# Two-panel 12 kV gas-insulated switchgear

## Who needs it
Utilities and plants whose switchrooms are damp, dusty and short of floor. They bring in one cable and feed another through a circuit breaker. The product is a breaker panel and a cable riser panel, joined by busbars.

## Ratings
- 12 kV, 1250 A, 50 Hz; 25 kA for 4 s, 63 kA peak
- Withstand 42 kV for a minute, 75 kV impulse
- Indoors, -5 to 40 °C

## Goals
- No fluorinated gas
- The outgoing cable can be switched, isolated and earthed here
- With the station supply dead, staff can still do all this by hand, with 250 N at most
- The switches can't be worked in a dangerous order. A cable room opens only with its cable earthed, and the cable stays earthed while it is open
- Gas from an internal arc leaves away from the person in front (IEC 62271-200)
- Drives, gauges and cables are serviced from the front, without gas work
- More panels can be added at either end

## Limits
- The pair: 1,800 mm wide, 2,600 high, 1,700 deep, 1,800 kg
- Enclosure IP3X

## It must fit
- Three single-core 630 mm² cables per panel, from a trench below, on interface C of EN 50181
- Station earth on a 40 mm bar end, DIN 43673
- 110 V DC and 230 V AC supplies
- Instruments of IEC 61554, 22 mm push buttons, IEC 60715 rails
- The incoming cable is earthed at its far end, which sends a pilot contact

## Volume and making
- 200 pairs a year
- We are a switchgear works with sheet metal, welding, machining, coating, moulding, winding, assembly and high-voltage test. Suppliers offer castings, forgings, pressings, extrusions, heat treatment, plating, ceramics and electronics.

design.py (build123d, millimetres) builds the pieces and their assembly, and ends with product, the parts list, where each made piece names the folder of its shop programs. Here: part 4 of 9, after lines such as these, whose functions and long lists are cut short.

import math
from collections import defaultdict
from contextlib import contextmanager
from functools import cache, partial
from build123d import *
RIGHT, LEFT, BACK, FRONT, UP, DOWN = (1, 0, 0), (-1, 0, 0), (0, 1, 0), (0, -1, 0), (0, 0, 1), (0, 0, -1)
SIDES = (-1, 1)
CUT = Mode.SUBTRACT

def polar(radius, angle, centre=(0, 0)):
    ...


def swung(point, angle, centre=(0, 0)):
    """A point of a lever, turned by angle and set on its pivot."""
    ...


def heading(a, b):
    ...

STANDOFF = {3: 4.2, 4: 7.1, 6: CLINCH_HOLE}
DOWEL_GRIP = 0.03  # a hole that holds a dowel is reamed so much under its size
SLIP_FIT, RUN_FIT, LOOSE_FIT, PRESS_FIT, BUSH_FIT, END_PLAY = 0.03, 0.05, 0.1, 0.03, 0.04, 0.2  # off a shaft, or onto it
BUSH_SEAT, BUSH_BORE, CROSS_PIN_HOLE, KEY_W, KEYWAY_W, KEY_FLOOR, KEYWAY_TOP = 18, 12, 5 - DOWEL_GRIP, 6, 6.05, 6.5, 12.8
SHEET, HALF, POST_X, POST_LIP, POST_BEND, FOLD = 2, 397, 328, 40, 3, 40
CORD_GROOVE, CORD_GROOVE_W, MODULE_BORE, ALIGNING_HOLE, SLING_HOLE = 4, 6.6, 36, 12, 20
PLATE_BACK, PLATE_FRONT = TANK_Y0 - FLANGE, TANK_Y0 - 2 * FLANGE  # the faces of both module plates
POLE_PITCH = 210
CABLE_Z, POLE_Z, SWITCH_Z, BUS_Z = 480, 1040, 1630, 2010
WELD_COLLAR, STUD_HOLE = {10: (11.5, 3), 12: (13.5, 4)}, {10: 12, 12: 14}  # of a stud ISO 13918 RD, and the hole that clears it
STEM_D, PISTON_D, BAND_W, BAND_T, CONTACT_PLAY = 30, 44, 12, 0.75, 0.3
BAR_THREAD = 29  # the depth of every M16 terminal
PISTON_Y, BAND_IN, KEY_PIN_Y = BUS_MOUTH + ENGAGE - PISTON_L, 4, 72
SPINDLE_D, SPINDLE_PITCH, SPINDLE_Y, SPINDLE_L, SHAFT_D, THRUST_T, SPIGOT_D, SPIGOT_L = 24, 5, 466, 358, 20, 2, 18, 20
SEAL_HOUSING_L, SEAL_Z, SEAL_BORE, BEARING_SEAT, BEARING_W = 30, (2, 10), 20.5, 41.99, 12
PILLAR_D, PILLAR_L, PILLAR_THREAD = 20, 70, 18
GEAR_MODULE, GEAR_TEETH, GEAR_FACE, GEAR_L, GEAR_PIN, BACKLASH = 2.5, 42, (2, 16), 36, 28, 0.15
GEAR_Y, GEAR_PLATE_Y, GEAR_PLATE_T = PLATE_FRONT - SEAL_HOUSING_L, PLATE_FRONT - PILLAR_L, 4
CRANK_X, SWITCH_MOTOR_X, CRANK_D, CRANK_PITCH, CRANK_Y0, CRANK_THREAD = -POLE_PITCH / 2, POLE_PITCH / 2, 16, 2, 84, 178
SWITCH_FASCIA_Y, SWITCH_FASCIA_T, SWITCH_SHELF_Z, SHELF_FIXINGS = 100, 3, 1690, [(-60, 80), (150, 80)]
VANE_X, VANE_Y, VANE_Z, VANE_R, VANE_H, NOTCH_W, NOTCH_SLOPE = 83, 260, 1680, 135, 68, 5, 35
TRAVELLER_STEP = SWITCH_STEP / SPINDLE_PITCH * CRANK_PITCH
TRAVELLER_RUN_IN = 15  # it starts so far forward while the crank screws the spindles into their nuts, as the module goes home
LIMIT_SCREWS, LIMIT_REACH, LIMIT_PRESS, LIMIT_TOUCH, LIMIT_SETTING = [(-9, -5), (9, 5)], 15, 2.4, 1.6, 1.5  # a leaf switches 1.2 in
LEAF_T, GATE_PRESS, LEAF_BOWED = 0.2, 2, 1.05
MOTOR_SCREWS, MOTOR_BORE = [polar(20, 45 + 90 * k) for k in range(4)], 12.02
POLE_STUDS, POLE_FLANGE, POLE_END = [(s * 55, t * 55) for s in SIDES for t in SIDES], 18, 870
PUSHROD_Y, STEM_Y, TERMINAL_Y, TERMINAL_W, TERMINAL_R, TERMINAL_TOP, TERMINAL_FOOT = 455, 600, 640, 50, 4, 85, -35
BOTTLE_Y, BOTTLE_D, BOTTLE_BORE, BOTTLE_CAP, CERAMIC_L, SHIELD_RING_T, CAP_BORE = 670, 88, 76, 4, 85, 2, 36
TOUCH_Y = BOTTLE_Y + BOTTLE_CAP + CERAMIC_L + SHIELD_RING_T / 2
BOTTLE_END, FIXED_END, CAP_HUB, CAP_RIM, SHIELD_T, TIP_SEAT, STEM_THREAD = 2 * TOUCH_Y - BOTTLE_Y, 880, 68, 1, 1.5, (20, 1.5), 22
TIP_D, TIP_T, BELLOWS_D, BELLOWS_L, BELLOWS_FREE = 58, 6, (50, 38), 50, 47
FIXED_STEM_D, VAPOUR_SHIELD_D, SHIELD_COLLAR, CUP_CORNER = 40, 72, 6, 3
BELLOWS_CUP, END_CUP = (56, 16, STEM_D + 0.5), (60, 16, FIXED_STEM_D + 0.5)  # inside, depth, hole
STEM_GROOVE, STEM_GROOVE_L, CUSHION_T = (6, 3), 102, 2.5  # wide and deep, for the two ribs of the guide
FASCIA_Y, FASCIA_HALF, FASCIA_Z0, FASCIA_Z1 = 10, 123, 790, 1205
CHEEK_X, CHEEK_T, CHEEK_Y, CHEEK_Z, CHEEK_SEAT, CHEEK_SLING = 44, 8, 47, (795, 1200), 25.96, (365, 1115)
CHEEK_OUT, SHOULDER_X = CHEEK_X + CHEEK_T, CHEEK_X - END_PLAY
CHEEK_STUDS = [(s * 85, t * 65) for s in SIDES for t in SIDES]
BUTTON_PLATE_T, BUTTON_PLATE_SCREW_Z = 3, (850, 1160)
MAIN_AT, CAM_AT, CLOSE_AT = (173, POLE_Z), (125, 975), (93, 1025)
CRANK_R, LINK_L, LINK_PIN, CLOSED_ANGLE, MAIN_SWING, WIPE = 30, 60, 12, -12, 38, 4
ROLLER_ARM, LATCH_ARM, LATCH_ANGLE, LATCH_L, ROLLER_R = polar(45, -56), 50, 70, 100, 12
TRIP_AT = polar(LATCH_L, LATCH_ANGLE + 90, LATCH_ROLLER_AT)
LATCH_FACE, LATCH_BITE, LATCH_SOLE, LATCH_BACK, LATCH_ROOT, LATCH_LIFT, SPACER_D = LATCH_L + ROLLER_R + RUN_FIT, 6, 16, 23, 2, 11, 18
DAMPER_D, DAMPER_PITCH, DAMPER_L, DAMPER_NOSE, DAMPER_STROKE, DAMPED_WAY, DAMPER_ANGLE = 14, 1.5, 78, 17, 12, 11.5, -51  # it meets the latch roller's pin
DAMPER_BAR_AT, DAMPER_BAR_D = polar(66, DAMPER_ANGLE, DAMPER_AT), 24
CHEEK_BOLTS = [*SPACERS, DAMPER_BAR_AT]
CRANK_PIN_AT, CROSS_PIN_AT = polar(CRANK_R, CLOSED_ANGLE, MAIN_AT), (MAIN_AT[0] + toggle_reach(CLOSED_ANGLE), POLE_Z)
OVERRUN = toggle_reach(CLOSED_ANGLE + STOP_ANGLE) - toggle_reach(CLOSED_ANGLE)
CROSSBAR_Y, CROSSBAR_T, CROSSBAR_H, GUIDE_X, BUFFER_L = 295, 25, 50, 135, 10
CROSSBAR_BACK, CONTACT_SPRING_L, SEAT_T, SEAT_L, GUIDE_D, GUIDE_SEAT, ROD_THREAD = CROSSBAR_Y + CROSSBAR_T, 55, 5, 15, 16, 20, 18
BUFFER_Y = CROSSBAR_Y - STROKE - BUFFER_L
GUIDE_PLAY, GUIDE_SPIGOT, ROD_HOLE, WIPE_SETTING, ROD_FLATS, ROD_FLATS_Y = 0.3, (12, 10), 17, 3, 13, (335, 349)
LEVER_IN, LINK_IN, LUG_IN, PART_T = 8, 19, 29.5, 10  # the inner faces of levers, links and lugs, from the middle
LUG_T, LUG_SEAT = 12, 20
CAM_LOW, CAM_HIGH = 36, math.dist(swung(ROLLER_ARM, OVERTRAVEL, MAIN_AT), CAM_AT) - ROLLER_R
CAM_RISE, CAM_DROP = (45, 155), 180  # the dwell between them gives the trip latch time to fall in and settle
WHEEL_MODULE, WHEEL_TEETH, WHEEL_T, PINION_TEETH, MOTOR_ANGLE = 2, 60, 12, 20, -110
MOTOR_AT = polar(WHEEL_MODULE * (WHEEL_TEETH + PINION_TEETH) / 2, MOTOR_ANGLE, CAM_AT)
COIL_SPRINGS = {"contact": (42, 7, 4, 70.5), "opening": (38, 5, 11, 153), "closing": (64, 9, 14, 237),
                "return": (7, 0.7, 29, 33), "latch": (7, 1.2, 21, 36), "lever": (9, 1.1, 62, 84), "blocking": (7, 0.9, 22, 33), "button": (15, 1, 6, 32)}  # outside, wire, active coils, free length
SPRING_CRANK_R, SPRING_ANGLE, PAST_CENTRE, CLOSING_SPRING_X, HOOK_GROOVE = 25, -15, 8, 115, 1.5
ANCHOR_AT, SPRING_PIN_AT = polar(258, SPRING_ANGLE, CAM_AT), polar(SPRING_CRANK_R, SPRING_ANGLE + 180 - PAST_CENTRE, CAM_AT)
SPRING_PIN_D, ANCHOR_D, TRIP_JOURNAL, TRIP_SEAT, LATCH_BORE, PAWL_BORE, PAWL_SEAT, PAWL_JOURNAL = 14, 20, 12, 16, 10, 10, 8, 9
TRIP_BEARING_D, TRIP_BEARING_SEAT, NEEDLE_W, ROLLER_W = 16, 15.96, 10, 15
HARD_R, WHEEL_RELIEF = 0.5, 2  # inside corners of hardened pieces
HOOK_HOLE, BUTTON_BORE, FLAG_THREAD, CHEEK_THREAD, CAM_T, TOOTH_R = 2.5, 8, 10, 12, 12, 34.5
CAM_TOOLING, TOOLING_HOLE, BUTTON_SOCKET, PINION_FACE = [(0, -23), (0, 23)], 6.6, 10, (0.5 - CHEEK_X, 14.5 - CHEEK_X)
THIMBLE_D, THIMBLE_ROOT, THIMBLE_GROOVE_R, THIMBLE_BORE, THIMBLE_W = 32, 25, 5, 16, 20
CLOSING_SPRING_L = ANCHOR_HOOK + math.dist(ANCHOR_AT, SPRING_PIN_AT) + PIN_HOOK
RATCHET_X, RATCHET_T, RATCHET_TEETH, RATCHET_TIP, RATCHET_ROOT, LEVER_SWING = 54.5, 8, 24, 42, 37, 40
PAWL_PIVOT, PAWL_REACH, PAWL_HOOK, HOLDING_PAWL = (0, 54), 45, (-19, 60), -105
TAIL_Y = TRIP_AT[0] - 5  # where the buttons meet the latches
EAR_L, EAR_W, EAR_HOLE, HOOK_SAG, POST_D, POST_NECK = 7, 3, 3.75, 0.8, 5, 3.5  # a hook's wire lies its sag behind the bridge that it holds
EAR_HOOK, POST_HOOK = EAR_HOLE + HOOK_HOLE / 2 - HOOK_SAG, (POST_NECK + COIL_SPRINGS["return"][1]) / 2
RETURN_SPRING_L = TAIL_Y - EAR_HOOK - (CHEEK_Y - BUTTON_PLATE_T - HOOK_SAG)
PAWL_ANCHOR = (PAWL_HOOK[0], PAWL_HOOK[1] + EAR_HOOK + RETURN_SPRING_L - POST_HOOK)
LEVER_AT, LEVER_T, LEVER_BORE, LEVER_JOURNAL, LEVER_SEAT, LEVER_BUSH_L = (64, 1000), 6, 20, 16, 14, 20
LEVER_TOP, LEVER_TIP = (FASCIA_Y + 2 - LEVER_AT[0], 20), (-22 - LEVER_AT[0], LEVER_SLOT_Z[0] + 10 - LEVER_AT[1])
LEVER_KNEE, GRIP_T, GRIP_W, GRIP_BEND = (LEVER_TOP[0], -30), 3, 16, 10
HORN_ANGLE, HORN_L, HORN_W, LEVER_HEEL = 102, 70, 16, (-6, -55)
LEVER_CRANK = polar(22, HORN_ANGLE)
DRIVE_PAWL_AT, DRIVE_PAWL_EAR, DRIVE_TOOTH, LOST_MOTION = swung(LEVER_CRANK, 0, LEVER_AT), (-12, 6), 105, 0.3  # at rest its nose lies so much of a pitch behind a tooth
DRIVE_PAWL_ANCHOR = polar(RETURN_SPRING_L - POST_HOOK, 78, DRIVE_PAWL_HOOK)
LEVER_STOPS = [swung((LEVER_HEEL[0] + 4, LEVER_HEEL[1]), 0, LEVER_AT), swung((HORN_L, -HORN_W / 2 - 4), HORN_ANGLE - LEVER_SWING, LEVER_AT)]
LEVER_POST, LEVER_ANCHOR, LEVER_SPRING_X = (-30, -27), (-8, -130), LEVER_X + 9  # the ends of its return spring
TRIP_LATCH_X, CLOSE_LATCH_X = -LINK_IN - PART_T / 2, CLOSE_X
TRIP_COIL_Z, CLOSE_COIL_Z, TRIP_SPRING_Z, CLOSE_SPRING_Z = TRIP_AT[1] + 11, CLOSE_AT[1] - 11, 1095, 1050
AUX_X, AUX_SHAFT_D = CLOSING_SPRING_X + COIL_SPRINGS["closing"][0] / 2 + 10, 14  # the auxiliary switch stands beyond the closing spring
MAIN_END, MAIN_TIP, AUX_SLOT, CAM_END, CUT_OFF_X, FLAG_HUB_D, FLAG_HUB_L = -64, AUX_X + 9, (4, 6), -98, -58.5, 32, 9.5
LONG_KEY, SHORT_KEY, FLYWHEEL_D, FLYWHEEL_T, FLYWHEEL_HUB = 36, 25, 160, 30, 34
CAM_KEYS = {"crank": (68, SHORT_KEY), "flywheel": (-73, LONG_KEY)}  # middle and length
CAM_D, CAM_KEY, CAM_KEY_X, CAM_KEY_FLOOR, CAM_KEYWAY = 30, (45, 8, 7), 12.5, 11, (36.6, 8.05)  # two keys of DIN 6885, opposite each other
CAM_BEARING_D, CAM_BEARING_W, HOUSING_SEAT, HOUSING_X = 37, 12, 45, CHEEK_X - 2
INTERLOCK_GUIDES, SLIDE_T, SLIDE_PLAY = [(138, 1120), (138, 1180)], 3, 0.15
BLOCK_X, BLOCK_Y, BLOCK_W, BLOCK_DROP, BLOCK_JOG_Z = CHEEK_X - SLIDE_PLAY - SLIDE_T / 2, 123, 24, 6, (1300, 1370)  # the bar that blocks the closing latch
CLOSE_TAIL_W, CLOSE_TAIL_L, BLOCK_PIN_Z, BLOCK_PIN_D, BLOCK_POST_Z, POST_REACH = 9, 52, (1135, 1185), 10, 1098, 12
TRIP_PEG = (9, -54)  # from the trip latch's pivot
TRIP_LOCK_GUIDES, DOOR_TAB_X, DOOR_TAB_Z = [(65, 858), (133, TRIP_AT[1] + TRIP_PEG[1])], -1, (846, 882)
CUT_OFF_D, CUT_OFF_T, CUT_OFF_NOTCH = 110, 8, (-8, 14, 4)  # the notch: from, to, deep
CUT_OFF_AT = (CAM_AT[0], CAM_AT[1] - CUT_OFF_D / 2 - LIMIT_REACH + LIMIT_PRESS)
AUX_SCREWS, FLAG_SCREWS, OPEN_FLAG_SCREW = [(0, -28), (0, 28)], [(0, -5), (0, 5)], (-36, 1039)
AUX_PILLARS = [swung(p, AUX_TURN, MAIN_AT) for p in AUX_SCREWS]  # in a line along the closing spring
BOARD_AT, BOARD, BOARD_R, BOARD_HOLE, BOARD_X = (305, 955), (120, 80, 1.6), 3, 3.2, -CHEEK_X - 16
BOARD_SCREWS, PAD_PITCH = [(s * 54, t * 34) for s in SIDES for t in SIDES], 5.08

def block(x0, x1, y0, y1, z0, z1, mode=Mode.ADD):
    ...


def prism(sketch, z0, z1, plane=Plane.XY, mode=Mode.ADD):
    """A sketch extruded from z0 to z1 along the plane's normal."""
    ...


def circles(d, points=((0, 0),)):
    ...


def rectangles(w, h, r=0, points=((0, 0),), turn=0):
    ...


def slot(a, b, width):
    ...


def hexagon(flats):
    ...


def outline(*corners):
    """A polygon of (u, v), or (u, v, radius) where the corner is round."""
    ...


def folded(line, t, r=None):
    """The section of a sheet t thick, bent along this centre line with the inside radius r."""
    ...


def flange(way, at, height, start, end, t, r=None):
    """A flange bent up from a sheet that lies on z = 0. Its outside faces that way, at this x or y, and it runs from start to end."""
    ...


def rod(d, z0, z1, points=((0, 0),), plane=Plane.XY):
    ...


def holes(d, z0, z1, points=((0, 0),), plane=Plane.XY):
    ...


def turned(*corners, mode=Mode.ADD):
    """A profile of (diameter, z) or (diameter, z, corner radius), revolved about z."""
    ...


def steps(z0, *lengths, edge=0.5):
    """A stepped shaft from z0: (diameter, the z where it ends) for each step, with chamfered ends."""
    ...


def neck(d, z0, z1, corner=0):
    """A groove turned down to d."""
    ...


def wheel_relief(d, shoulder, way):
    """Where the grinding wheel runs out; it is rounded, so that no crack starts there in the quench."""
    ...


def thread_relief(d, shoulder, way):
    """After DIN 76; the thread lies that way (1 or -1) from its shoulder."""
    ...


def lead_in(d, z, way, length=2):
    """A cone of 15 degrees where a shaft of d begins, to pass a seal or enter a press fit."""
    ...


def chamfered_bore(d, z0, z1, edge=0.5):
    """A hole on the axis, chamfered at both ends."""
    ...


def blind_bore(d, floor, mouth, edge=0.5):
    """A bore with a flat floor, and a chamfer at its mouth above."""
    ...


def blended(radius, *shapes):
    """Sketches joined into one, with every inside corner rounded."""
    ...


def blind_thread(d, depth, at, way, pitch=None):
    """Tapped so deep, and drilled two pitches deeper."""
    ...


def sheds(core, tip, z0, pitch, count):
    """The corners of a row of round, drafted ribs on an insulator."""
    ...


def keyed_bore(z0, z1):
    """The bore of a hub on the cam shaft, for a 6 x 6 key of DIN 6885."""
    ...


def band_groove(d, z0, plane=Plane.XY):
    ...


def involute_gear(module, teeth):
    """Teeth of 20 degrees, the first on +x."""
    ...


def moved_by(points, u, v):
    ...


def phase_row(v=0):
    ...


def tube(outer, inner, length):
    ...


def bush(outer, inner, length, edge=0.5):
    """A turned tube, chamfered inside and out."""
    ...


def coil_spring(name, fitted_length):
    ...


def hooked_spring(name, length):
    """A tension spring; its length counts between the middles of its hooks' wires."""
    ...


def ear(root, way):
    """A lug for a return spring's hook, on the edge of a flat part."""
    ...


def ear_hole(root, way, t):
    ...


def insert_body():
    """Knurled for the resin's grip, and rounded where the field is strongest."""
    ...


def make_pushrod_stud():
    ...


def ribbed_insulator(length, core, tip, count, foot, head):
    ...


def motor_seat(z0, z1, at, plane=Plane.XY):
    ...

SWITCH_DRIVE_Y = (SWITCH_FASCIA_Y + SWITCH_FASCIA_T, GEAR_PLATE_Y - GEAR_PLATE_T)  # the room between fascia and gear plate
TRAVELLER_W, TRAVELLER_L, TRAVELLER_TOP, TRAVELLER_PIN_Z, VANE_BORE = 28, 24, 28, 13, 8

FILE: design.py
@cache
def make_position_vane():
    """A bell crank, drawn upside down: the traveller's pin runs in its slot, and its flag passes behind the fascia's window.
    The flag's edge has a notch for each of the three positions; between them it holds the blocking bar down."""
    arm, floor, mouth = VANE_X - CRANK_X, VANE_H - BLOCK_DROP, NOTCH_W / 2 + BLOCK_DROP / math.tan(math.radians(NOTCH_SLOPE))
    pitch = (VANE_R - SHEET / 2) * TRAVELLER_STEP / arm
    with BuildPart() as vane:
        prism(outline((-14, 14, 8), (-14, 30 - VANE_R, 8), (-65, 14 - VANE_R), (-65, 4 - VANE_R), (65, 4 - VANE_R), (65, 14 - VANE_R), (14, 30 - VANE_R, 8),
                      (14, -14, 8), (arm + 28, -12, 6), (arm + 28, 12, 6)), 0, SHEET)
        flange(FRONT, -VANE_R, VANE_H, -65, 65, SHEET)
        for x in (-pitch, 0, pitch):
            prism(outline((x - mouth, VANE_H), (x - NOTCH_W / 2, floor), (x + NOTCH_W / 2, floor), (x + mouth, VANE_H)), VANE_R - SHEET, VANE_R, Plane.XZ, CUT)
        for s in SIDES:
            block(s * pitch, s * 65, -VANE_R, SHEET - VANE_R, floor, VANE_H, CUT)  # its ends pass over the stop plate
        holes(VANE_BORE + 0.5, 0, SHEET)
        prism(slot((arm - 1, 0), (math.hypot(arm, TRAVELLER_STEP + TRAVELLER_RUN_IN) + 1, 0), 8.2), 0, SHEET, mode=CUT)
    return vane.part


@cache
def make_vane_hub():
    return bush(22, VANE_BORE, SWITCH_SHELF_Z - VANE_Z - SHEET - END_PLAY / 2)


@cache
def make_vane_pivot():
    with BuildPart() as pivot:
        steps(-3, (6 + PRESS_FIT, 0), (VANE_BORE - LOOSE_FIT, SWITCH_SHELF_Z - VANE_Z + END_PLAY / 2), (18, SWITCH_SHELF_Z - VANE_Z + 3), edge=0.3)
    return pivot.part


@cache
def make_vane_pad():
    """Hangs from the shelf and backs the vane where the blocking bar presses up, so that it can neither tilt nor bend."""
    with BuildPart() as pad:
        steps(-3, (6 + PRESS_FIT, 0), (12, SWITCH_SHELF_Z - VANE_Z - SHEET - END_PLAY), edge=0.3)
    return pad.part


def gear_motor(gearbox, length):
    """Its mounting face is z = 0, with the case above."""
    with BuildPart() as case:
        steps(-3, (28, 0), (52, gearbox), (50, gearbox + 4), (54, length - 12), (46, length), edge=1)
        holes(12.1, -3, 20)
        holes(5, 0, 10, MOTOR_SCREWS)
    return case.part


def motor_shaft(length, pin):
    with BuildPart() as shaft:
        steps(-length, (12, 19.9))
        holes(5, -6, 6, [(0, -pin)], Plane.YZ)
    return shaft.part


@cache
def make_disconnector_motor():
    return gear_motor(50, 165)


@cache
def make_disconnector_motor_shaft():
    return motor_shaft(30, GEAR_Y - GEAR_PIN - SWITCH_DRIVE_Y[1])


@cache
def make_limit_switch():
    """It is slid in its slots at the routine test, until it stops its motor at the right place."""
    with BuildPart() as switch:
        prism(rectangles(28, 16, 2), 0, 10)
        for u, v in LIMIT_SCREWS:
            prism(slot((u - LIMIT_SETTING, v), (u + LIMIT_SETTING, v), 3.2), 0, 10, mode=CUT)
        block(-12 - LEAF_T / 2, -12 + LEAF_T / 2, 0, 8, 3, 8, CUT)  # holds the leaf
    return switch.part


def switch_leaf(bowed):
    crown = LIMIT_REACH - LEAF_T / 2 - bowed
    with BuildPart() as leaf:
        prism(folded([(-12, 0), (-12, 10), (-0.7, crown), (0.7, crown), (7, crown - 3)], LEAF_T, 1), 3, 8)
    return leaf.part


@cache
def make_limit_switch_leaf():
    return switch_leaf(0)


@cache
def make_pressed_switch_leaf():
    return switch_leaf(LEAF_BOWED)


# ---------------------------------------------------------------- Breaker poles. Their z runs rearward.


def terminal_bar(mode=Mode.ADD, z=0):
    prism(rectangles(TERMINAL_W, TERMINAL_W, TERMINAL_R, [(0, z)]), -TERMINAL_TOP, -TERMINAL_FOOT, Plane.XZ, mode)


def interrupter_body():
    """The sealed interrupter from outside, where it lies in its shell."""
    front, rear, step = BOTTLE_Y - PLATE_BACK, BOTTLE_END - PLATE_BACK, BOTTLE_CAP - CAP_RIM
    with BuildPart() as body:
        rod(BOTTLE_D, front + step, rear - step)
        rod(CAP_HUB, front, rear)
        rod(CAP_BORE, rear, FIXED_END - PLATE_BACK)
    return body.part


def cushion_body():
    front, rear, across = BOTTLE_Y - PLATE_BACK, BOTTLE_END - PLATE_BACK, BOTTLE_D + 2 * CUSHION_T
    with BuildPart() as body:
        turned((0, front), (across, front, 3), (across, rear, 3), (0, rear))
    return body.part


@cache
def make_interrupter_cushion():
    """Moulded on the ceramic and over the caps' rims: it takes up the resin's shrinkage."""
    with BuildPart() as cushion:
        add(cushion_body())
        add(interrupter_body(), mode=CUT)
    return cushion.part


@cache
def make_pole_shell():
    """Cast round the interrupter and the upper terminal."""
    terminal, bottle, end = (y - PLATE_BACK for y in (TERMINAL_Y, BOTTLE_Y, POLE_END))
    with BuildPart() as shell:
        turned((0, 0), (112, 0), *sheds(112, 128, 60, 24, 4), *sheds(112, 128, 280, 24, 5), (112, end, 14), (0, end))
        prism(rectangles(140, 140, 15), 0, POLE_FLANGE)
        prism(rectangles(72, 72, 14, [(0, terminal)]), 6 - TERMINAL_TOP, 0, Plane.XZ)
        turned((0, 0), (84, 0), (76, terminal - 35, 8), (40, terminal - 30), (40, terminal), (0, terminal), mode=CUT)  # room for the pushrod
        holes(GUIDE_COLLAR_D, terminal, bottle)
        add(cushion_body(), mode=CUT)
        add(interrupter_body(), mode=CUT)
        terminal_bar(CUT, terminal)
        holes(STUD_HOLE[10], 0, POLE_FLANGE, POLE_STUDS)
    return shell.part


@cache
def make_pole_terminal():
    """The moving stem slides through it in a contact band."""
    with BuildPart() as terminal:
        terminal_bar()
        holes(STEM_D + CONTACT_PLAY, -TERMINAL_W / 2, TERMINAL_W / 2)
        band_groove(STEM_D, BAND_IN - TERMINAL_W / 2)
        blind_thread(16, BAR_THREAD, (0, TERMINAL_TOP, 0), FRONT)
    return terminal.part


@cache
def make_interrupter_ceramic():
    return tube(BOTTLE_D, BOTTLE_BORE, CERAMIC_L)


@cache
def make_interrupter_cap():
    """Its thin rim yields as the braze cools, and so spares the ceramic."""
    with BuildPart() as cap:
        turned((CAP_BORE, 0), (BOTTLE_D, 0), (BOTTLE_D, CAP_RIM), (CAP_HUB, CAP_RIM), (CAP_HUB, BOTTLE_CAP), (CAP_BORE, BOTTLE_CAP))
    return cap.part


@cache
def make_shield_ring():
    """Its collar gives the braze a long land on the vapour shield."""
    with BuildPart() as ring:
        rod(BOTTLE_D, 0, SHIELD_RING_T)
        rod(BOTTLE_BORE - 1, 0, SHIELD_COLLAR)
        holes(VAPOUR_SHIELD_D + LOOSE_FIT, 0, SHIELD_COLLAR)
    return ring.part


@cache
def make_vapour_shield():
    return bush(VAPOUR_SHIELD_D, VAPOUR_SHIELD_D - 2 * SHIELD_T, 90, 0.4)


def shield_cup(inside, depth, hole):
    """The inside of its floor is z = 0."""
    outside = inside + 2 * SHIELD_T
    with BuildPart() as cup:
        turned((hole, 0), (inside, 0, CUP_CORNER), (inside, depth), (outside, depth), (outside, -SHIELD_T, CUP_CORNER + SHIELD_T), (hole, -SHIELD_T))
    return cup.part


@cache
def make_end_shield():
    return shield_cup(*END_CUP)


@cache
def make_bellows_shield():
    return shield_cup(*BELLOWS_CUP)


@cache
def make_bellows():
    return tube(*BELLOWS_D, BELLOWS_L)


@cache
def make_contact_tip():
    """Its slanted slots drive the arc round the rim."""
    with BuildPart() as tip:
        turned((0, 0), (TIP_D, 0), (TIP_D, TIP_T, 2), (20, TIP_T), (18, TIP_T - 1), (0, TIP_T - 1))
        holes(TIP_SEAT[0], 0, TIP_SEAT[1])
        for angle in range(0, 360, 90):
            prism(slot(swung((15, 0), angle), swung((15, 30), angle), 3), 0, TIP_T, mode=CUT)
    return tip.part


@cache
def make_moving_stem():
    shoulder, end = BOTTLE_Y + BOTTLE_CAP + BELLOWS_L + SHIELD_T - STEM_Y, TOUCH_Y - TIP_T - STEM_Y
    with BuildPart() as stem:
        steps(0, (STEM_D, shoulder), (38, end), (TIP_SEAT[0] - 0.2, end + TIP_SEAT[1] - 0.1))
        lead_in(STEM_D, 0, 1, 3)
        for s in SIDES:
            prism(slot((0, 0), (0, STEM_GROOVE_L), STEM_GROOVE[0]), *sorted((s * STEM_D, s * (STEM_D / 2 - STEM_GROOVE[1]))), Plane.XZ, CUT)
        blind_thread(12, STEM_THREAD, (0, 0, 0), UP)
    return stem.part


@cache
def make_fixed_stem():
    shoulder, end = (y - TOUCH_Y - TIP_T for y in (BOTTLE_END - BOTTLE_CAP, FIXED_END))
    with BuildPart() as stem:
        steps(0.1 - TIP_SEAT[1], (TIP_SEAT[0] - 0.2, 0), (FIXED_STEM_D, shoulder), (CAP_BORE - SLIP_FIT, end))
        blind_thread(16, BAR_THREAD, (0, 0, end), DOWN)
    return stem.part


GUIDE_THROAT, GUIDE_COLLAR_D = STEM_D - 2 * STEM_GROOVE[1] + 1, 42


def stem_guide_blank():
    collar = TERMINAL_Y + TERMINAL_W / 2 - BOTTLE_Y
    with BuildPart() as blank:
        turned((GUIDE_THROAT, collar), (GUIDE_COLLAR_D, collar), (GUIDE_COLLAR_D, 0), (CAP_BORE + 0.06, 0), (CAP_BORE + 0.06, 14), (CAP_BORE - 1, 15), (GUIDE_THROAT, 15))
    return blank.part


def ribbed_bore():
    with BuildSketch() as sketch:
        Circle((STEM_D + LOOSE_FIT) / 2)
        add(rectangles(STEM_GROOVE[0] - LOOSE_FIT, 6, points=[(0, s * (GUIDE_THROAT / 2 + 3)) for s in SIDES]), mode=CUT)
    return sketch.sketch


@cache
def make_stem_guide():
    """Its two ribs run in the stem's grooves and its knurled collar is cast in, so that no spanner's torque reaches the bellows."""
    with BuildPart() as guide:
        add(stem_guide_blank())
        prism(ribbed_bore(), -STEM_D, STEM_D, mode=CUT)
    return guide.part


@cache
def make_pushrod():
    return ribbed_insulator(STEM_Y - PUSHROD_Y, 44, 64, 5, insert_body(), make_pushrod_stud())


ROD_NUT_Y = CROSSBAR_Y - WIPE  # the crossbar runs so far before it pulls the contact open


@cache
def make_drive_rod():
    """The shoulder against the pushrod is z = 0; it is screwed in by its flats, with an adhesive. Two nuts on its front thread set the wipe."""
    nut, seat = ROD_NUT_Y - PUSHROD_Y, CROSSBAR_BACK + CONTACT_SPRING_L + SEAT_T - PUSHROD_Y
    with BuildPart() as drive:
        steps(nut - ROD_THREAD - WIPE_SETTING, (12, nut + WIPE_SETTING), (GUIDE_D - LOOSE_FIT, seat - SEAT_L), (GUIDE_D + PRESS_FIT, seat), (SHAFT_D - RUN_FIT, 0), (12, ROD_THREAD), edge=1.2)
        lead_in(SHAFT_D - RUN_FIT, seat, 1)
        thread_relief(12, 0, 1)
        for s in SIDES:
            block(s * ROD_FLATS / 2, s * GUIDE_D, -GUIDE_D, GUIDE_D, *(y - PUSHROD_Y for y in ROD_FLATS_Y), CUT)
    return drive.part


@cache
def make_rod_bush():
    return bush(BEARING_SEAT + BUSH_FIT, SHAFT_D, BEARING_W)


@cache
def make_spring_seat():
    with BuildPart() as seat:
        steps(0, (44, SEAT_T), (27, SEAT_L))
        chamfered_bore(GUIDE_D, 0, SEAT_L, 0.4)
    return seat.part


@cache
def make_contact_spring():
    """2200 N on the closed contact."""
    return coil_spring("contact", CONTACT_SPRING_L)


# ---------------------------------------------------------------- Spring drive. Flat parts lie about their pivot, as seen from the right.


@cache
def make_opening_spring():
    """760 N closed, 530 N open."""
    return coil_spring("opening", PLATE_FRONT - CROSSBAR_BACK)


@cache
def make_closing_spring():
    """2180 N charged, 740 N spent: 73 J, of which the contact and opening springs take 42."""
    return hooked_spring("closing", CLOSING_SPRING_L)


def latch_spring_ends(name):
    """The y of its hooks, on the button plate and in a latch's ear; a thicker wire lies further out."""
    thicker = (COIL_SPRINGS[name][1] - COIL_SPRINGS["return"][1]) / 2
    return TAIL_Y - EAR_HOOK - RETURN_SPRING_L - thicker, TAIL_Y - EAR_HOOK + thicker


@cache
def make_return_spring():
    return hooked_spring("return", RETURN_SPRING_L)


@cache
def make_latch_spring():
    """40 N: it throws the trip latch over the roller while the cam dwells."""
    front, rear = latch_spring_ends("latch")
    return hooked_spring("latch", rear - front)


LEVER_HOOK = (POST_NECK + COIL_SPRINGS["lever"][1]) / 2


@cache
def make_lever_spring():
    """13 N: it draws the charging lever back into its slot, and its pawl over the teeth."""
    return hooked_spring("lever", math.dist(LEVER_POST, LEVER_ANCHOR) + 2 * LEVER_HOOK)


BUTTON_BACK = FASCIA_Y + 10


@cache
def make_button_spring():
    return coil_spring("button", CHEEK_Y - BUTTON_PLATE_T - BUTTON_BACK)


@cache
def make_guide_post():
    """Spigoted into the module plate and plug-welded from behind. Its shoulder stops the crossbar's overswing."""
    with BuildPart() as post:
        steps(-GUIDE_SPIGOT[1], (GUIDE_SPIGOT[0] - SLIP_FIT, 0), (25, PLATE_FRONT - CROSSBAR_BACK - OVERRUN),
              (GUIDE_D - GUIDE_PLAY, PLATE_FRONT - BUFFER_Y), (12, PLATE_FRONT - BUFFER_Y + ROD_THREAD), edge=1.2)
    return post.part


@cache
def make_buffer():
    return tube(28, GUIDE_D, BUFFER_L)


@cache
def make_crossbar():
    with BuildPart() as bar:
        prism(rectangles(2 * POLE_PITCH + 50, CROSSBAR_H), 0, CROSSBAR_T)
        holes(GUIDE_SEAT, 0, CROSSBAR_T, [(s * GUIDE_X, 0) for s in SIDES])
        holes(ROD_HOLE, 0, CROSSBAR_T, phase_row())  # clear of the rods, which have their own bushes
    return bar.part


@cache
def make_crossbar_bush():
    return bush(GUIDE_SEAT + BUSH_FIT, GUIDE_D, CROSSBAR_T)


@cache
def make_crossbar_lug():
    reach, half = CROSSBAR_Y - CROSS_PIN_AT[0], LUG_SEAT / 2 + 8
    with BuildPart() as lug:
        prism(outline((-half, -half, 16), (reach, -half), (reach, half), (-half, half, 16)), 0, LUG_T)
        holes(LUG_SEAT, 0, LUG_T)
    return lug.part


@cache
def make_crossbar_pin():
    """The damper passes between the two. Its thick seat bears 4060 N with 120 MPa at the edge; its head and a clip keep it in lug and link."""
    clip = LINK_IN - 0.5
    with BuildPart() as pin:
        steps(clip - 3.5, (LINK_PIN, LUG_IN), (LUG_SEAT + PRESS_FIT, LUG_IN + LUG_T), (24, LUG_IN + LUG_T + 1.5), edge=0.3)
        neck(8, clip - 1.05, clip)  # for a clip of DIN 6799
    return pin.part


@cache
def make_toggle_link():
    with BuildPart() as link:
        prism(slot((0, 0), (LINK_L, 0), 24), 0, PART_T)
        holes(LINK_PIN + RUN_FIT, 0, PART_T, [(0, 0), (LINK_L, 0)])
    return link.part


def cheek(side, cam_seat):
    """A side plate of the drive, in the panel's y and z, with a foot bent outward. Its inner face is x = 0."""
    low, high, bend = POLE_Z - 95, POLE_Z + 95, PLATE_FRONT - 30
    x0, x1 = sorted((0, side * CHEEK_T))
    prism(outline((CHEEK_Y, CHEEK_Z[0]), (200, CHEEK_Z[0], 30), (bend + 6, 880, 15), (bend + 6, low), (bend, low), (bend, high), (250, CHEEK_Z[1], 30), (CHEEK_Y, CHEEK_Z[1])), x0, x1, Plane.YZ)
    prism(folded([(side * CHEEK_T / 2, bend), (side * CHEEK_T / 2, PLATE_FRONT - CHEEK_T / 2), (side * 60, PLATE_FRONT - CHEEK_T / 2)], CHEEK_T, 10), low, high)
    holes(STUD_HOLE[10], -PLATE_FRONT, CHEEK_T - PLATE_FRONT, [(x - side * CHEEK_X, POLE_Z + z) for x, z in CHEEK_STUDS if x * side > 0], Plane.XZ)
    prism(rectangles(CROSSBAR_T + 22, CROSSBAR_H + 6, 3, [(CROSSBAR_Y + CROSSBAR_T / 2 - 7, POLE_Z)]), x0, x1, Plane.YZ, CUT)
    for d, points in ((CHEEK_SEAT, [MAIN_AT]), (cam_seat, [CAM_AT]), (TRIP_BEARING_SEAT, [TRIP_AT]), (9, CHEEK_BOLTS), (ANCHOR_D, [ANCHOR_AT]), (SLING_HOLE, [CHEEK_SLING])):
        holes(d, x0, x1, points, Plane.YZ)
    for z in BUTTON_PLATE_SCREW_Z:
        blind_thread(4, CHEEK_THREAD, (side * CHEEK_T / 2, CHEEK_Y, z), BACK)


@cache
def make_left_cheek():
    cut_off_screws = [(CUT_OFF_AT[0] - u, CUT_OFF_AT[1] + v) for u, v in LIMIT_SCREWS]
    with BuildPart() as side:
        cheek(-1, CHEEK_SEAT)
        for d, points in ((BUSH_SEAT, [MOTOR_AT]), (PAWL_SEAT, TRIP_LOCK_GUIDES), (5.5, INTERLOCK_GUIDES), (3, cut_off_screws), (STANDOFF[3], moved_by(BOARD_SCREWS, *BOARD_AT))):
            holes(d, -CHEEK_T, 0, points, Plane.YZ)
    return side.part


@cache
def make_right_cheek():
    pivot, anchor = (swung(p, HOLDING_PAWL, CAM_AT) for p in (PAWL_PIVOT, PAWL_ANCHOR))
    guides, posts = [(BLOCK_Y, z) for z in BLOCK_PIN_Z], [anchor, DRIVE_PAWL_ANCHOR, swung(LEVER_ANCHOR, 0, LEVER_AT)]
    with BuildPart() as side:
        cheek(1, HOUSING_SEAT)
        motor_seat(0, CHEEK_T, MOTOR_AT, Plane.YZ)
        for d, points in ((LATCH_BORE, [CLOSE_AT]), (8 - DOWEL_GRIP, LEVER_STOPS), (PAWL_SEAT, [pivot, *guides]), (POST_D, posts), (LEVER_SEAT, [LEVER_AT]), (6, AUX_PILLARS)):
            holes(d, 0, CHEEK_T, points, Plane.YZ)
    return side.part


def spacer_bar(d):
    with BuildPart() as spacer:
        steps(-CHEEK_X, (d, CHEEK_X))
        blind_thread(8, PILLAR_THREAD, (0, 0, -CHEEK_X), UP)
        blind_thread(8, PILLAR_THREAD, (0, 0, CHEEK_X), DOWN)
    return spacer.part


@cache
def make_cheek_spacer():
    return spacer_bar(SPACER_D)


@cache
def make_damper_bar():
    """The damper is screwed through it until its stroke is right, and locked with an adhesive."""
    with BuildPart() as bar:
        add(spacer_bar(DAMPER_BAR_D))
        holes(DAMPER_D, -DAMPER_BAR_D, DAMPER_BAR_D, plane=Plane.YZ)
    return bar.part


@cache
def make_opening_damper():
    """Takes up the last two thirds of the contact gap, so that the contacts don't rebound. Its front is z = 0."""
    with BuildPart() as case:
        steps(-DAMPER_L, (DAMPER_D, 0), edge=1)
        prism(hexagon(10), -DAMPER_L - 6, -DAMPER_L)
        holes(4.9, -6, 0)
        holes(9.1, -12 - DAMPER_STROKE, -6)
    return case.part


@cache
def make_opening_damper_plunger():
    with BuildPart() as plunger:
        steps(-12, (9, -6), (4.8, DAMPER_STROKE), (12, DAMPER_NOSE))
    return plunger.part


@cache
def make_crank_pin():
    """Pressed through the thimble into the spring crank, up to its shoulder."""
    head = CLOSING_SPRING_X + THIMBLE_W / 2 + END_PLAY
    with BuildPart() as pin:
        steps(CRANK_HUB_X + CRANK_HUB_L + 5, (SPRING_PIN_D + PRESS_FIT, CRANK_HUB_X + CRANK_BOSS_L), (THIMBLE_BORE - RUN_FIT, head), (22, head + 3), edge=0.3)
    return pin.part


@cache
def make_spring_thimble():
    """The crank's big end: the closing spring's hook lies still in its groove, and the greased pin turns in its bore with 7 MPa."""
    with BuildPart() as thimble:
        add(bush(THIMBLE_D, THIMBLE_BORE, THIMBLE_W))
        with Locations((0, 0, THIMBLE_W / 2)):
            Torus(THIMBLE_ROOT / 2 + THIMBLE_GROOVE_R, THIMBLE_GROOVE_R, mode=CUT)
    return thimble.part


@cache
def make_spring_anchor():
    with BuildPart() as anchor:
        steps(-CHEEK_OUT, (ANCHOR_D + PRESS_FIT, -CHEEK_X), (25, CHEEK_X), (ANCHOR_D - SLIP_FIT, CLOSING_SPRING_X + 10))
        neck(ANCHOR_D - 2 * HOOK_GROOVE, CLOSING_SPRING_X - 5, CLOSING_SPRING_X + 5)  # keeps the spring's hook in its place
    return anchor.part


@cache
def make_needle_bearing():
    return bush(26, SHAFT_D, NEEDLE_W)


@cache
def make_crank_bearing():
    return bush(CAM_BEARING_D, CAM_D, CAM_BEARING_W)


@cache
def make_bearing_housing():
    """Pressed into the right cheek up to its flange, it backs the drawn cup over its whole width."""
    with BuildPart() as housing:
        steps(0, (HOUSING_SEAT + PRESS_FIT, CHEEK_OUT - HOUSING_X), (HOUSING_SEAT + 5, CAM_BEARING_W))
        chamfered_bore(CAM_BEARING_D - 0.02, 0, CAM_BEARING_W)
    return housing.part


@cache
def make_trip_bearing():
    return bush(TRIP_BEARING_D, TRIP_JOURNAL, NEEDLE_W)


@cache
def make_main_bush():
    """The main shaft only rocks, under blows: it runs in bronze."""
    return bush(CHEEK_SEAT + BUSH_FIT, SHAFT_D, 10)


def main_shaft_blank():
    with BuildPart() as blank:
        steps(MAIN_END, (SHAFT_D - RUN_FIT, -SHOULDER_X), (25, SHOULDER_X), (SHAFT_D - RUN_FIT, CHEEK_OUT + 4), (AUX_SHAFT_D, MAIN_TIP))
    return blank.part


@cache
def make_main_shaft():
    """Its right end is slotted for the auxiliary switch; the position flag's hub is pinned to its left."""
    with BuildPart() as shaft:
        add(main_shaft_blank())
        prism(rectangles(SHAFT_D, AUX_SLOT[0]), MAIN_TIP - AUX_SLOT[1], MAIN_TIP, mode=CUT)
        holes(CROSS_PIN_HOLE, -SHAFT_D, SHAFT_D, [(0, MAIN_END + FLAG_HUB_L / 2)], Plane.YZ)
    return shaft.part


@cache
def make_main_lever():
    """Three arms: the toggle's crank, the cam's roller and the trip latch's roller."""
    crank, latch = polar(CRANK_R, CLOSED_ANGLE), polar(LATCH_ARM, LATCH_ANGLE)
    with BuildPart() as lever:
        prism(outline((-28, -4, 22), (28, -60, 11), (45, -6, 14), (23, 76, 10)), 0, PART_T)
        holes(25.2, 0, PART_T)
        holes(LINK_PIN - DOWEL_GRIP, 0, PART_T, [crank])
        holes(8 - DOWEL_GRIP, 0, PART_T, [ROLLER_ARM, latch])
    return lever.part


@cache
def make_support_roller():
    return tube(2 * ROLLER_R, 8, ROLLER_W)


CRANK_HUB_X, CRANK_HUB_L, SPRING_CRANK_L, CRANK_HUB_D, SET_SCREW_Z = RATCHET_X + RATCHET_T, 7, 19, 32, 13
CRANK_BOSS_D, CRANK_BOSS_L, TENON_D, TENON_FLATS, TENON_CORNER = 28, 42, 31, 26, 2
CAM_COLLAR, CAM_COLLAR_D, CAM_TIP = (14 - SHOULDER_X, -CAM_T / 2), 36, CRANK_HUB_X + SPRING_CRANK_L
CAM_SEATS = [(SHAFT_D - SLIP_FIT, CAM_END, -SHOULDER_X), (SHAFT_D + 0.02, -SHOULDER_X, CAM_COLLAR[0] - WHEEL_RELIEF),
             (CAM_D - SLIP_FIT, CAM_COLLAR[1] + WHEEL_RELIEF, RATCHET_X), (SHAFT_D - SLIP_FIT, RATCHET_X + WHEEL_RELIEF, CAM_TIP)]  # ground: diameter, from, to


def keyseat(middle, length, width=KEY_W, floor=KEY_FLOOR):
    """The room for a key in the cam shaft, rounded at its floor."""
    with BuildPart() as room:
        prism(slot(*[(0, middle + s * (length - width) / 2) for s in SIDES], width), floor, SHAFT_D, Plane.YZ)
        fillet(room.edges().group_by(Axis.X)[0], HARD_R)
    return room.part


@cache
def make_cam_shaft():
    """Thick from the cam to the crank: under the charged spring it slopes 2 minutes of arc in its right bearing."""
    journal, freewheel, hubs, crank = (d for d, *_ in CAM_SEATS)
    with BuildPart() as shaft:
        steps(CAM_END, (journal, -SHOULDER_X), (freewheel, CAM_COLLAR[0]), (CAM_COLLAR_D, CAM_COLLAR[1]), (hubs, RATCHET_X), (crank, CAM_TIP))
        neck(28, CAM_COLLAR[0] - 1, CAM_COLLAR[0] + 2, HARD_R)  # clear of the freewheel's outer ring
        for d, shoulder, way in ((SHAFT_D, CAM_COLLAR[0], -1), (CAM_D, CAM_COLLAR[1], 1), (SHAFT_D, RATCHET_X, 1)):
            wheel_relief(d, shoulder, way)
        for middle, length in CAM_KEYS.values():
            add(keyseat(middle, length), mode=CUT)
        room = keyseat(CAM_KEY_X, *CAM_KEY[:2], CAM_KEY_FLOOR)
        with PolarLocations(0, 2):
            add(room, mode=CUT)
        for u, v in FLAG_SCREWS:
            blind_thread(4, FLAG_THREAD, (u, v, CAM_END), UP)
    return shaft.part


def cam_bore(z0, z1):
    """The bore of a hub on the cam shaft's thick part, with both keyways."""
    holes(CAM_D, z0, z1)
    prism(rectangles(*CAM_KEYWAY, HARD_R), z0, z1, mode=CUT)


@cache
def make_key(length, width=KEY_W, height=KEY_W):
    with BuildPart() as feather:
        prism(slot(*[(s * (length - width) / 2, 0) for s in SIDES], width), 0, height)
        chamfer(feather.edges().filter_by(Plane.XY), 0.4)
    return feather.part


@cache
def make_flywheel():
    """Slows the closing stroke: the contacts touch after 65 ms, at 0.6 m/s. The charged flag keeps it on the shaft."""
    length, rim = CUT_OFF_X - CUT_OFF_T / 2 - CAM_END, FLYWHEEL_D - 2
    with BuildPart() as wheel:
        turned((0, 0), (rim, 0), (FLYWHEEL_D, 1), (FLYWHEEL_D, FLYWHEEL_T - 1), (rim, FLYWHEEL_T), (FLYWHEEL_HUB, FLYWHEEL_T), (FLYWHEEL_HUB, length), (0, length))
        chamfered_bore(SHAFT_D, 0, length)
        keyed_bore(0, length)
    return wheel.part

@cache
def make_closing_cam():
    """A harmonic rise closes the breaker; the roller then clears the drop, so the breaker is free to trip."""
    start, end = CAM_RISE
    rise = [polar(CAM_LOW + (CAM_HIGH - CAM_LOW) * (1 - math.cos(math.pi * k / 12)) / 2, start + (end - start) * k / 12) for k in range(13)]
    with BuildPart() as cam:
        with BuildSketch():
            with BuildLine():
                Spline(*rise, tangents=[polar(1, start + 90), polar(1, end + 90)])
                CenterArc((0, 0), CAM_HIGH, end, CAM_DROP - end)
                Line(polar(CAM_HIGH, CAM_DROP), polar(CAM_LOW, CAM_DROP))
                CenterArc((0, 0), CAM_LOW, CAM_DROP, 360 + start - CAM_DROP)
            make_face()
            fillet(vertices().sort_by_distance((*polar(CAM_LOW, CAM_DROP), 0))[0], 5)
        extrude(amount=CAM_T)
        cam_bore(0, CAM_T)
        holes(TOOLING_HOLE, 0, CAM_T, CAM_TOOLING)
    return cam.part


DISC_ENDS, DISC_FACES = (CAM_T / 2, HOUSING_X - END_PLAY), (CLOSE_LATCH_X - PART_T / 2, CLOSE_LATCH_X + PART_T / 2)


def latch_disc_hub():
    (start, end), (near, far) = DISC_ENDS, DISC_FACES
    turned((0, start), (45, start, 0.5), (45, near, 1.5), (49, near), (49, far), (45, far, 1.5), (45, end, 0.5), (0, end))


def latch_disc_outline(root=3):
    return blended(root, circles(50), outline((0, 0), (-TOOTH_R, 0), polar(TOOTH_R, 198), polar(22, 242)))


@cache
def make_latch_disc():
    """Its tooth rests under the closing latch while the spring is charged."""
    with BuildPart() as disc:
        latch_disc_hub()
        prism(latch_disc_outline(), *DISC_FACES)
        cam_bore(*DISC_ENDS)
    return disc.part


@cache
def make_cut_off_cam():
    """Its rim holds the motor's switch on. The leaf drops into the notch 2.5 to 5.5 degrees past dead centre, while the spring
    already runs ahead on the freewheel; the switch then shorts the motor, which stops within a degree, short of the latch."""
    start, end, deep = CUT_OFF_NOTCH
    with BuildPart() as cam:
        rod(CUT_OFF_D, 0, CUT_OFF_T)
        prism(rectangles(end - start, 2 * deep, 3, [((start + end) / 2, -CUT_OFF_D / 2)]), 0, CUT_OFF_T, mode=CUT)
        keyed_bore(0, CUT_OFF_T)
    return cam.part


@cache
def make_freewheel():
    return tube(47, SHAFT_D, 14)


@cache
def make_charging_wheel():
    with BuildPart() as wheel:
        prism(involute_gear(WHEEL_MODULE, WHEEL_TEETH), 0, WHEEL_T)
        chamfered_bore(47 - PRESS_FIT, 0, WHEEL_T)
    return wheel.part


PINION_PIN_X = 30


@cache
def make_charging_pinion():
    with BuildPart() as pinion:
        steps(-CHEEK_OUT - 3, (BUSH_BORE - RUN_FIT, PINION_FACE[0]), (20, 37))
        prism(involute_gear(WHEEL_MODULE, PINION_TEETH), *PINION_FACE)
        blind_bore(MOTOR_BORE, 18, 37)
        holes(CROSS_PIN_HOLE, -10, 10, [(0, PINION_PIN_X)], Plane.YZ)
    return pinion.part


@cache
def make_charging_motor():
    return gear_motor(78, 175)


@cache
def make_charging_motor_shaft():
    return motor_shaft(30, CHEEK_OUT - PINION_PIN_X)


def tenon(d, flats):
    """A round with two flats: the spring crank carries the ratchet wheel on it."""
    with BuildSketch() as sketch:
        Circle(d / 2)
        Rectangle(2 * d, flats, mode=Mode.INTERSECT)
        fillet([v for v in sketch.vertices() if abs(v.Y) > 1], TENON_CORNER)
    return sketch.sketch


@cache
def make_ratchet_wheel():
    with BuildPart() as wheel:
        prism(outline(*[(*polar(r, 360 * k / RATCHET_TEETH), 0.5) for k in range(RATCHET_TEETH) for r in (RATCHET_TIP, RATCHET_ROOT)]), 0, RATCHET_T)
        prism(tenon(TENON_D, TENON_FLATS), 0, RATCHET_T, mode=CUT)
    return wheel.part


@cache
def make_pawl():
    """Drawn about the ratchet's axis."""
    face = 90 - PAWL_REACH + 0.1
    arms = outline((*polar(RATCHET_ROOT - 0.1, face), 0.6), polar(RATCHET_TIP + 3, face), (28, 48, 10), (7, 62, 6), (-12, PAWL_HOOK[1]), (-24, PAWL_HOOK[1], 1), (-24, 52, 2),
                   (-8, 45.5, 6), (12, 44.5, 8), (23, 37.5, 5))
    with BuildPart() as pawl:
        prism(blended(2, arms, circles(17, [PAWL_PIVOT]), ear(PAWL_HOOK, 90)), 0, RATCHET_T)
        holes(PAWL_BORE, 0, RATCHET_T, [PAWL_PIVOT])
        ear_hole(PAWL_HOOK, 90, RATCHET_T)
    return pawl.part


@cache
def make_drive_pawl():
    """Drawn about its pin, with its nose at rest on the back of a tooth. It pushes from outside the tangent, so that the load draws it in."""
    root, crest = (Vector(polar(r, angle, CAM_AT)) - Vector(DRIVE_PAWL_AT) for r, angle in ((RATCHET_ROOT, DRIVE_TOOTH), (RATCHET_TIP, DRIVE_TOOTH + 360 / RATCHET_TEETH)))
    back, under, face, nose_r = crest - root, 14, 60, 0.6
    centre = root + back * LOST_MOTION + back.normalized().rotate(Axis.Z, -90) * nose_r
    nose = polar(nose_r / math.sin(math.radians((face - under) / 2)), -(under + face) / 2, (centre.X, centre.Y))
    claw = outline((*nose, nose_r), (*polar(14, 180 - face, nose), 5), (25, 11, 30), (0, DRIVE_PAWL_EAR[1]), (-18, DRIVE_PAWL_EAR[1], 1), (-18, -1, 2), (0, -6), (*polar(20, 180 - under, nose), 15))
    with BuildPart() as pawl:
        prism(blended(1.5, claw, circles(17), ear(DRIVE_PAWL_EAR, 90)), 0, RATCHET_T)
        holes(PAWL_BORE, 0, RATCHET_T)
        ear_hole(DRIVE_PAWL_EAR, 90, RATCHET_T)
    return pawl.part


@cache
def make_pawl_pin():
    """Its shoulder is z = 0."""
    with BuildPart() as pin:
        steps(-8, (PAWL_SEAT + PRESS_FIT, 0), (PAWL_BORE - 0.15, PAWL_JOURNAL), (14, PAWL_JOURNAL + 1.5), edge=0.3)
    return pin.part


def necked_post(reach):
    """The middle of its neck is z = 0."""
    with BuildPart() as post:
        steps(-reach, (POST_D + PRESS_FIT, 2.5), edge=0.3)
        neck(POST_NECK, -0.75, 0.75)
    return post.part


@cache
def make_spring_post():
    return necked_post(POST_REACH)


@cache
def make_long_spring_post():
    with BuildPart() as post:
        add(necked_post(LEVER_SPRING_X - CHEEK_X))
        steps(CHEEK_OUT - LEVER_SPRING_X, (2 * POST_D, -6))
    return post.part


SPRING_PIN = SPRING_PIN_AT[0] - CAM_AT[0], SPRING_PIN_AT[1] - CAM_AT[1]


def spring_crank_outline():
    return slot((0, 0), polar(20, heading((0, 0), SPRING_PIN)), 40)


@cache
def make_spring_crank():
    """The ratchet wheel is pressed against its hub; its boss holds the crank pin to within 11 mm of the spring."""
    with BuildPart() as crank:
        rod(CRANK_HUB_D, 0, CRANK_HUB_L)
        prism(tenon(TENON_D + PRESS_FIT, TENON_FLATS + PRESS_FIT), -RATCHET_T, 0)
        rod(CRANK_BOSS_D, SPRING_CRANK_L, CRANK_BOSS_L, [SPRING_PIN])
        prism(spring_crank_outline(), CRANK_HUB_L, SPRING_CRANK_L)
        keyed_bore(-RATCHET_T, SPRING_CRANK_L)
        holes(SPRING_PIN_D, CRANK_HUB_L, CRANK_BOSS_L, [SPRING_PIN])
        holes(6, 0, 21, [(0, SET_SCREW_Z)], Plane.YZ)  # set screw on the key
    return crank.part


@cache
def make_charging_lever():
    """Its short crank drives the ratchet one tooth a stroke: twelve strokes charge the spring, with 160 N at most.
    Its lower end stands out of the slot, for the fingers to get behind it."""
    (face, top), (heel, stop_z) = LEVER_TOP, LEVER_HEEL
    arm = outline((0, 0), (-8, top), (face, top, GRIP_BEND), (*LEVER_KNEE, GRIP_BEND + GRIP_T), LEVER_TIP, (LEVER_TIP[0] + 6, LEVER_TIP[1], 3),
                  (face + 12, stop_z - 12, 12), (heel, stop_z - 8, 4), (heel, -24))
    horn = slot((0, 0), polar(HORN_L + 2, HORN_ANGLE), HORN_W)
    with BuildPart() as lever:
        prism(blended(3, arm, horn, circles(34), circles(22, [LEVER_CRANK])), -LEVER_T / 2, LEVER_T / 2)
        for d, point in ((LEVER_BORE, (0, 0)), (PAWL_SEAT, LEVER_CRANK), (POST_D, LEVER_POST)):
            holes(d, -LEVER_T / 2, LEVER_T / 2, [point])
    return lever.part


@cache
def make_lever_bush():
    return bush(LEVER_BORE + BUSH_FIT, LEVER_JOURNAL, LEVER_BUSH_L)


@cache
def make_lever_pivot():
    """Its shoulder is z = 0."""
    head = LEVER_BUSH_L + 2 * END_PLAY
    with BuildPart() as pin:
        steps(-CHEEK_T, (LEVER_SEAT + PRESS_FIT, 0), (LEVER_JOURNAL - LOOSE_FIT, head), (LEVER_BORE, head + 2), edge=0.3)
    return pin.part


@cache
def make_lever_grip():
    (face, top), off, slant = LEVER_TOP, GRIP_T / 2, heading(LEVER_TIP, LEVER_KNEE)
    knee = face - off, LEVER_KNEE[1] + off * math.tan(math.radians(45 - slant / 2))
    with BuildPart() as grip:
        prism(folded([polar(off, slant + 90, LEVER_TIP), knee, (face - off, top + off), (face + 19, top + off)], GRIP_T, GRIP_BEND), -GRIP_W / 2, GRIP_W / 2)
    return grip.part


@cache
def make_trip_latch():
    """A hook over the main lever's roller. Its face is an arc about the pivot, so that the load can't lift it; while the breaker
    is open its sole rides on the roller. The button pushes its lower tail, the coil its front one: the contacts part after 25 ms."""
    toe, knee, spring = LATCH_FACE + LATCH_SOLE, LATCH_L - 22, (TAIL_Y - TRIP_AT[0], TRIP_SPRING_Z - TRIP_AT[1])
    tails = outline((5, 5), (-42, 5, 2), (-42, -5, 2), (-5, -5), (-5, -67, 2), (5, -67, 2))
    with BuildSketch(Plane.XY.rotated((0, 0, LATCH_ANGLE - 90))) as hook:
        add(outline((LATCH_L, -LATCH_BITE), (toe + 1, -LATCH_BITE, 1.5), (LATCH_FACE + 6, LATCH_BACK, 5), (LATCH_L, LATCH_BACK)))
        Circle(LATCH_FACE, mode=CUT)
        add(outline((0, -7), (knee, ROLLER_R, 20), (LATCH_FACE, ROLLER_R), (LATCH_FACE, LATCH_BACK), (knee, LATCH_BACK, 20), (0, 7)))
    with BuildPart() as latch:
        prism(blended(LATCH_ROOT, hook.sketch, tails, circles(32), circles(17, [TRIP_PEG]), ear(spring, 180)), 0, PART_T)
        holes(TRIP_SEAT, 0, PART_T)
        holes(8 - DOWEL_GRIP, 0, PART_T, [TRIP_PEG])
        ear_hole(spring, 180, PART_T)
    return latch.part


TRIP_SEATS = [(TRIP_JOURNAL - SLIP_FIT, -CHEEK_X - NEEDLE_W, -SHOULDER_X - WHEEL_RELIEF), (TRIP_SEAT + PRESS_FIT, -LINK_IN - PART_T, -LINK_IN - WHEEL_RELIEF),
              (TRIP_JOURNAL - SLIP_FIT, SHOULDER_X + WHEEL_RELIEF, CHEEK_X + NEEDLE_W)]  # ground: diameter, from, to


@cache
def make_trip_shaft():
    """It turns on needles, so that the coil frees the latch under the 1500 N of the closed breaker."""
    (journal, start, _), (seat, near, _), (_, _, end) = TRIP_SEATS
    with BuildPart() as shaft:
        steps(start, (journal, -SHOULDER_X), (TRIP_SEAT - 2 * LOOSE_FIT, near), (seat, -LINK_IN), (18, SHOULDER_X), (journal, end))
        for d, shoulder, way in ((TRIP_JOURNAL, -SHOULDER_X, -1), (TRIP_SEAT, -LINK_IN, -1), (TRIP_JOURNAL, SHOULDER_X, 1)):
            wheel_relief(d, shoulder, way)
    return shaft.part
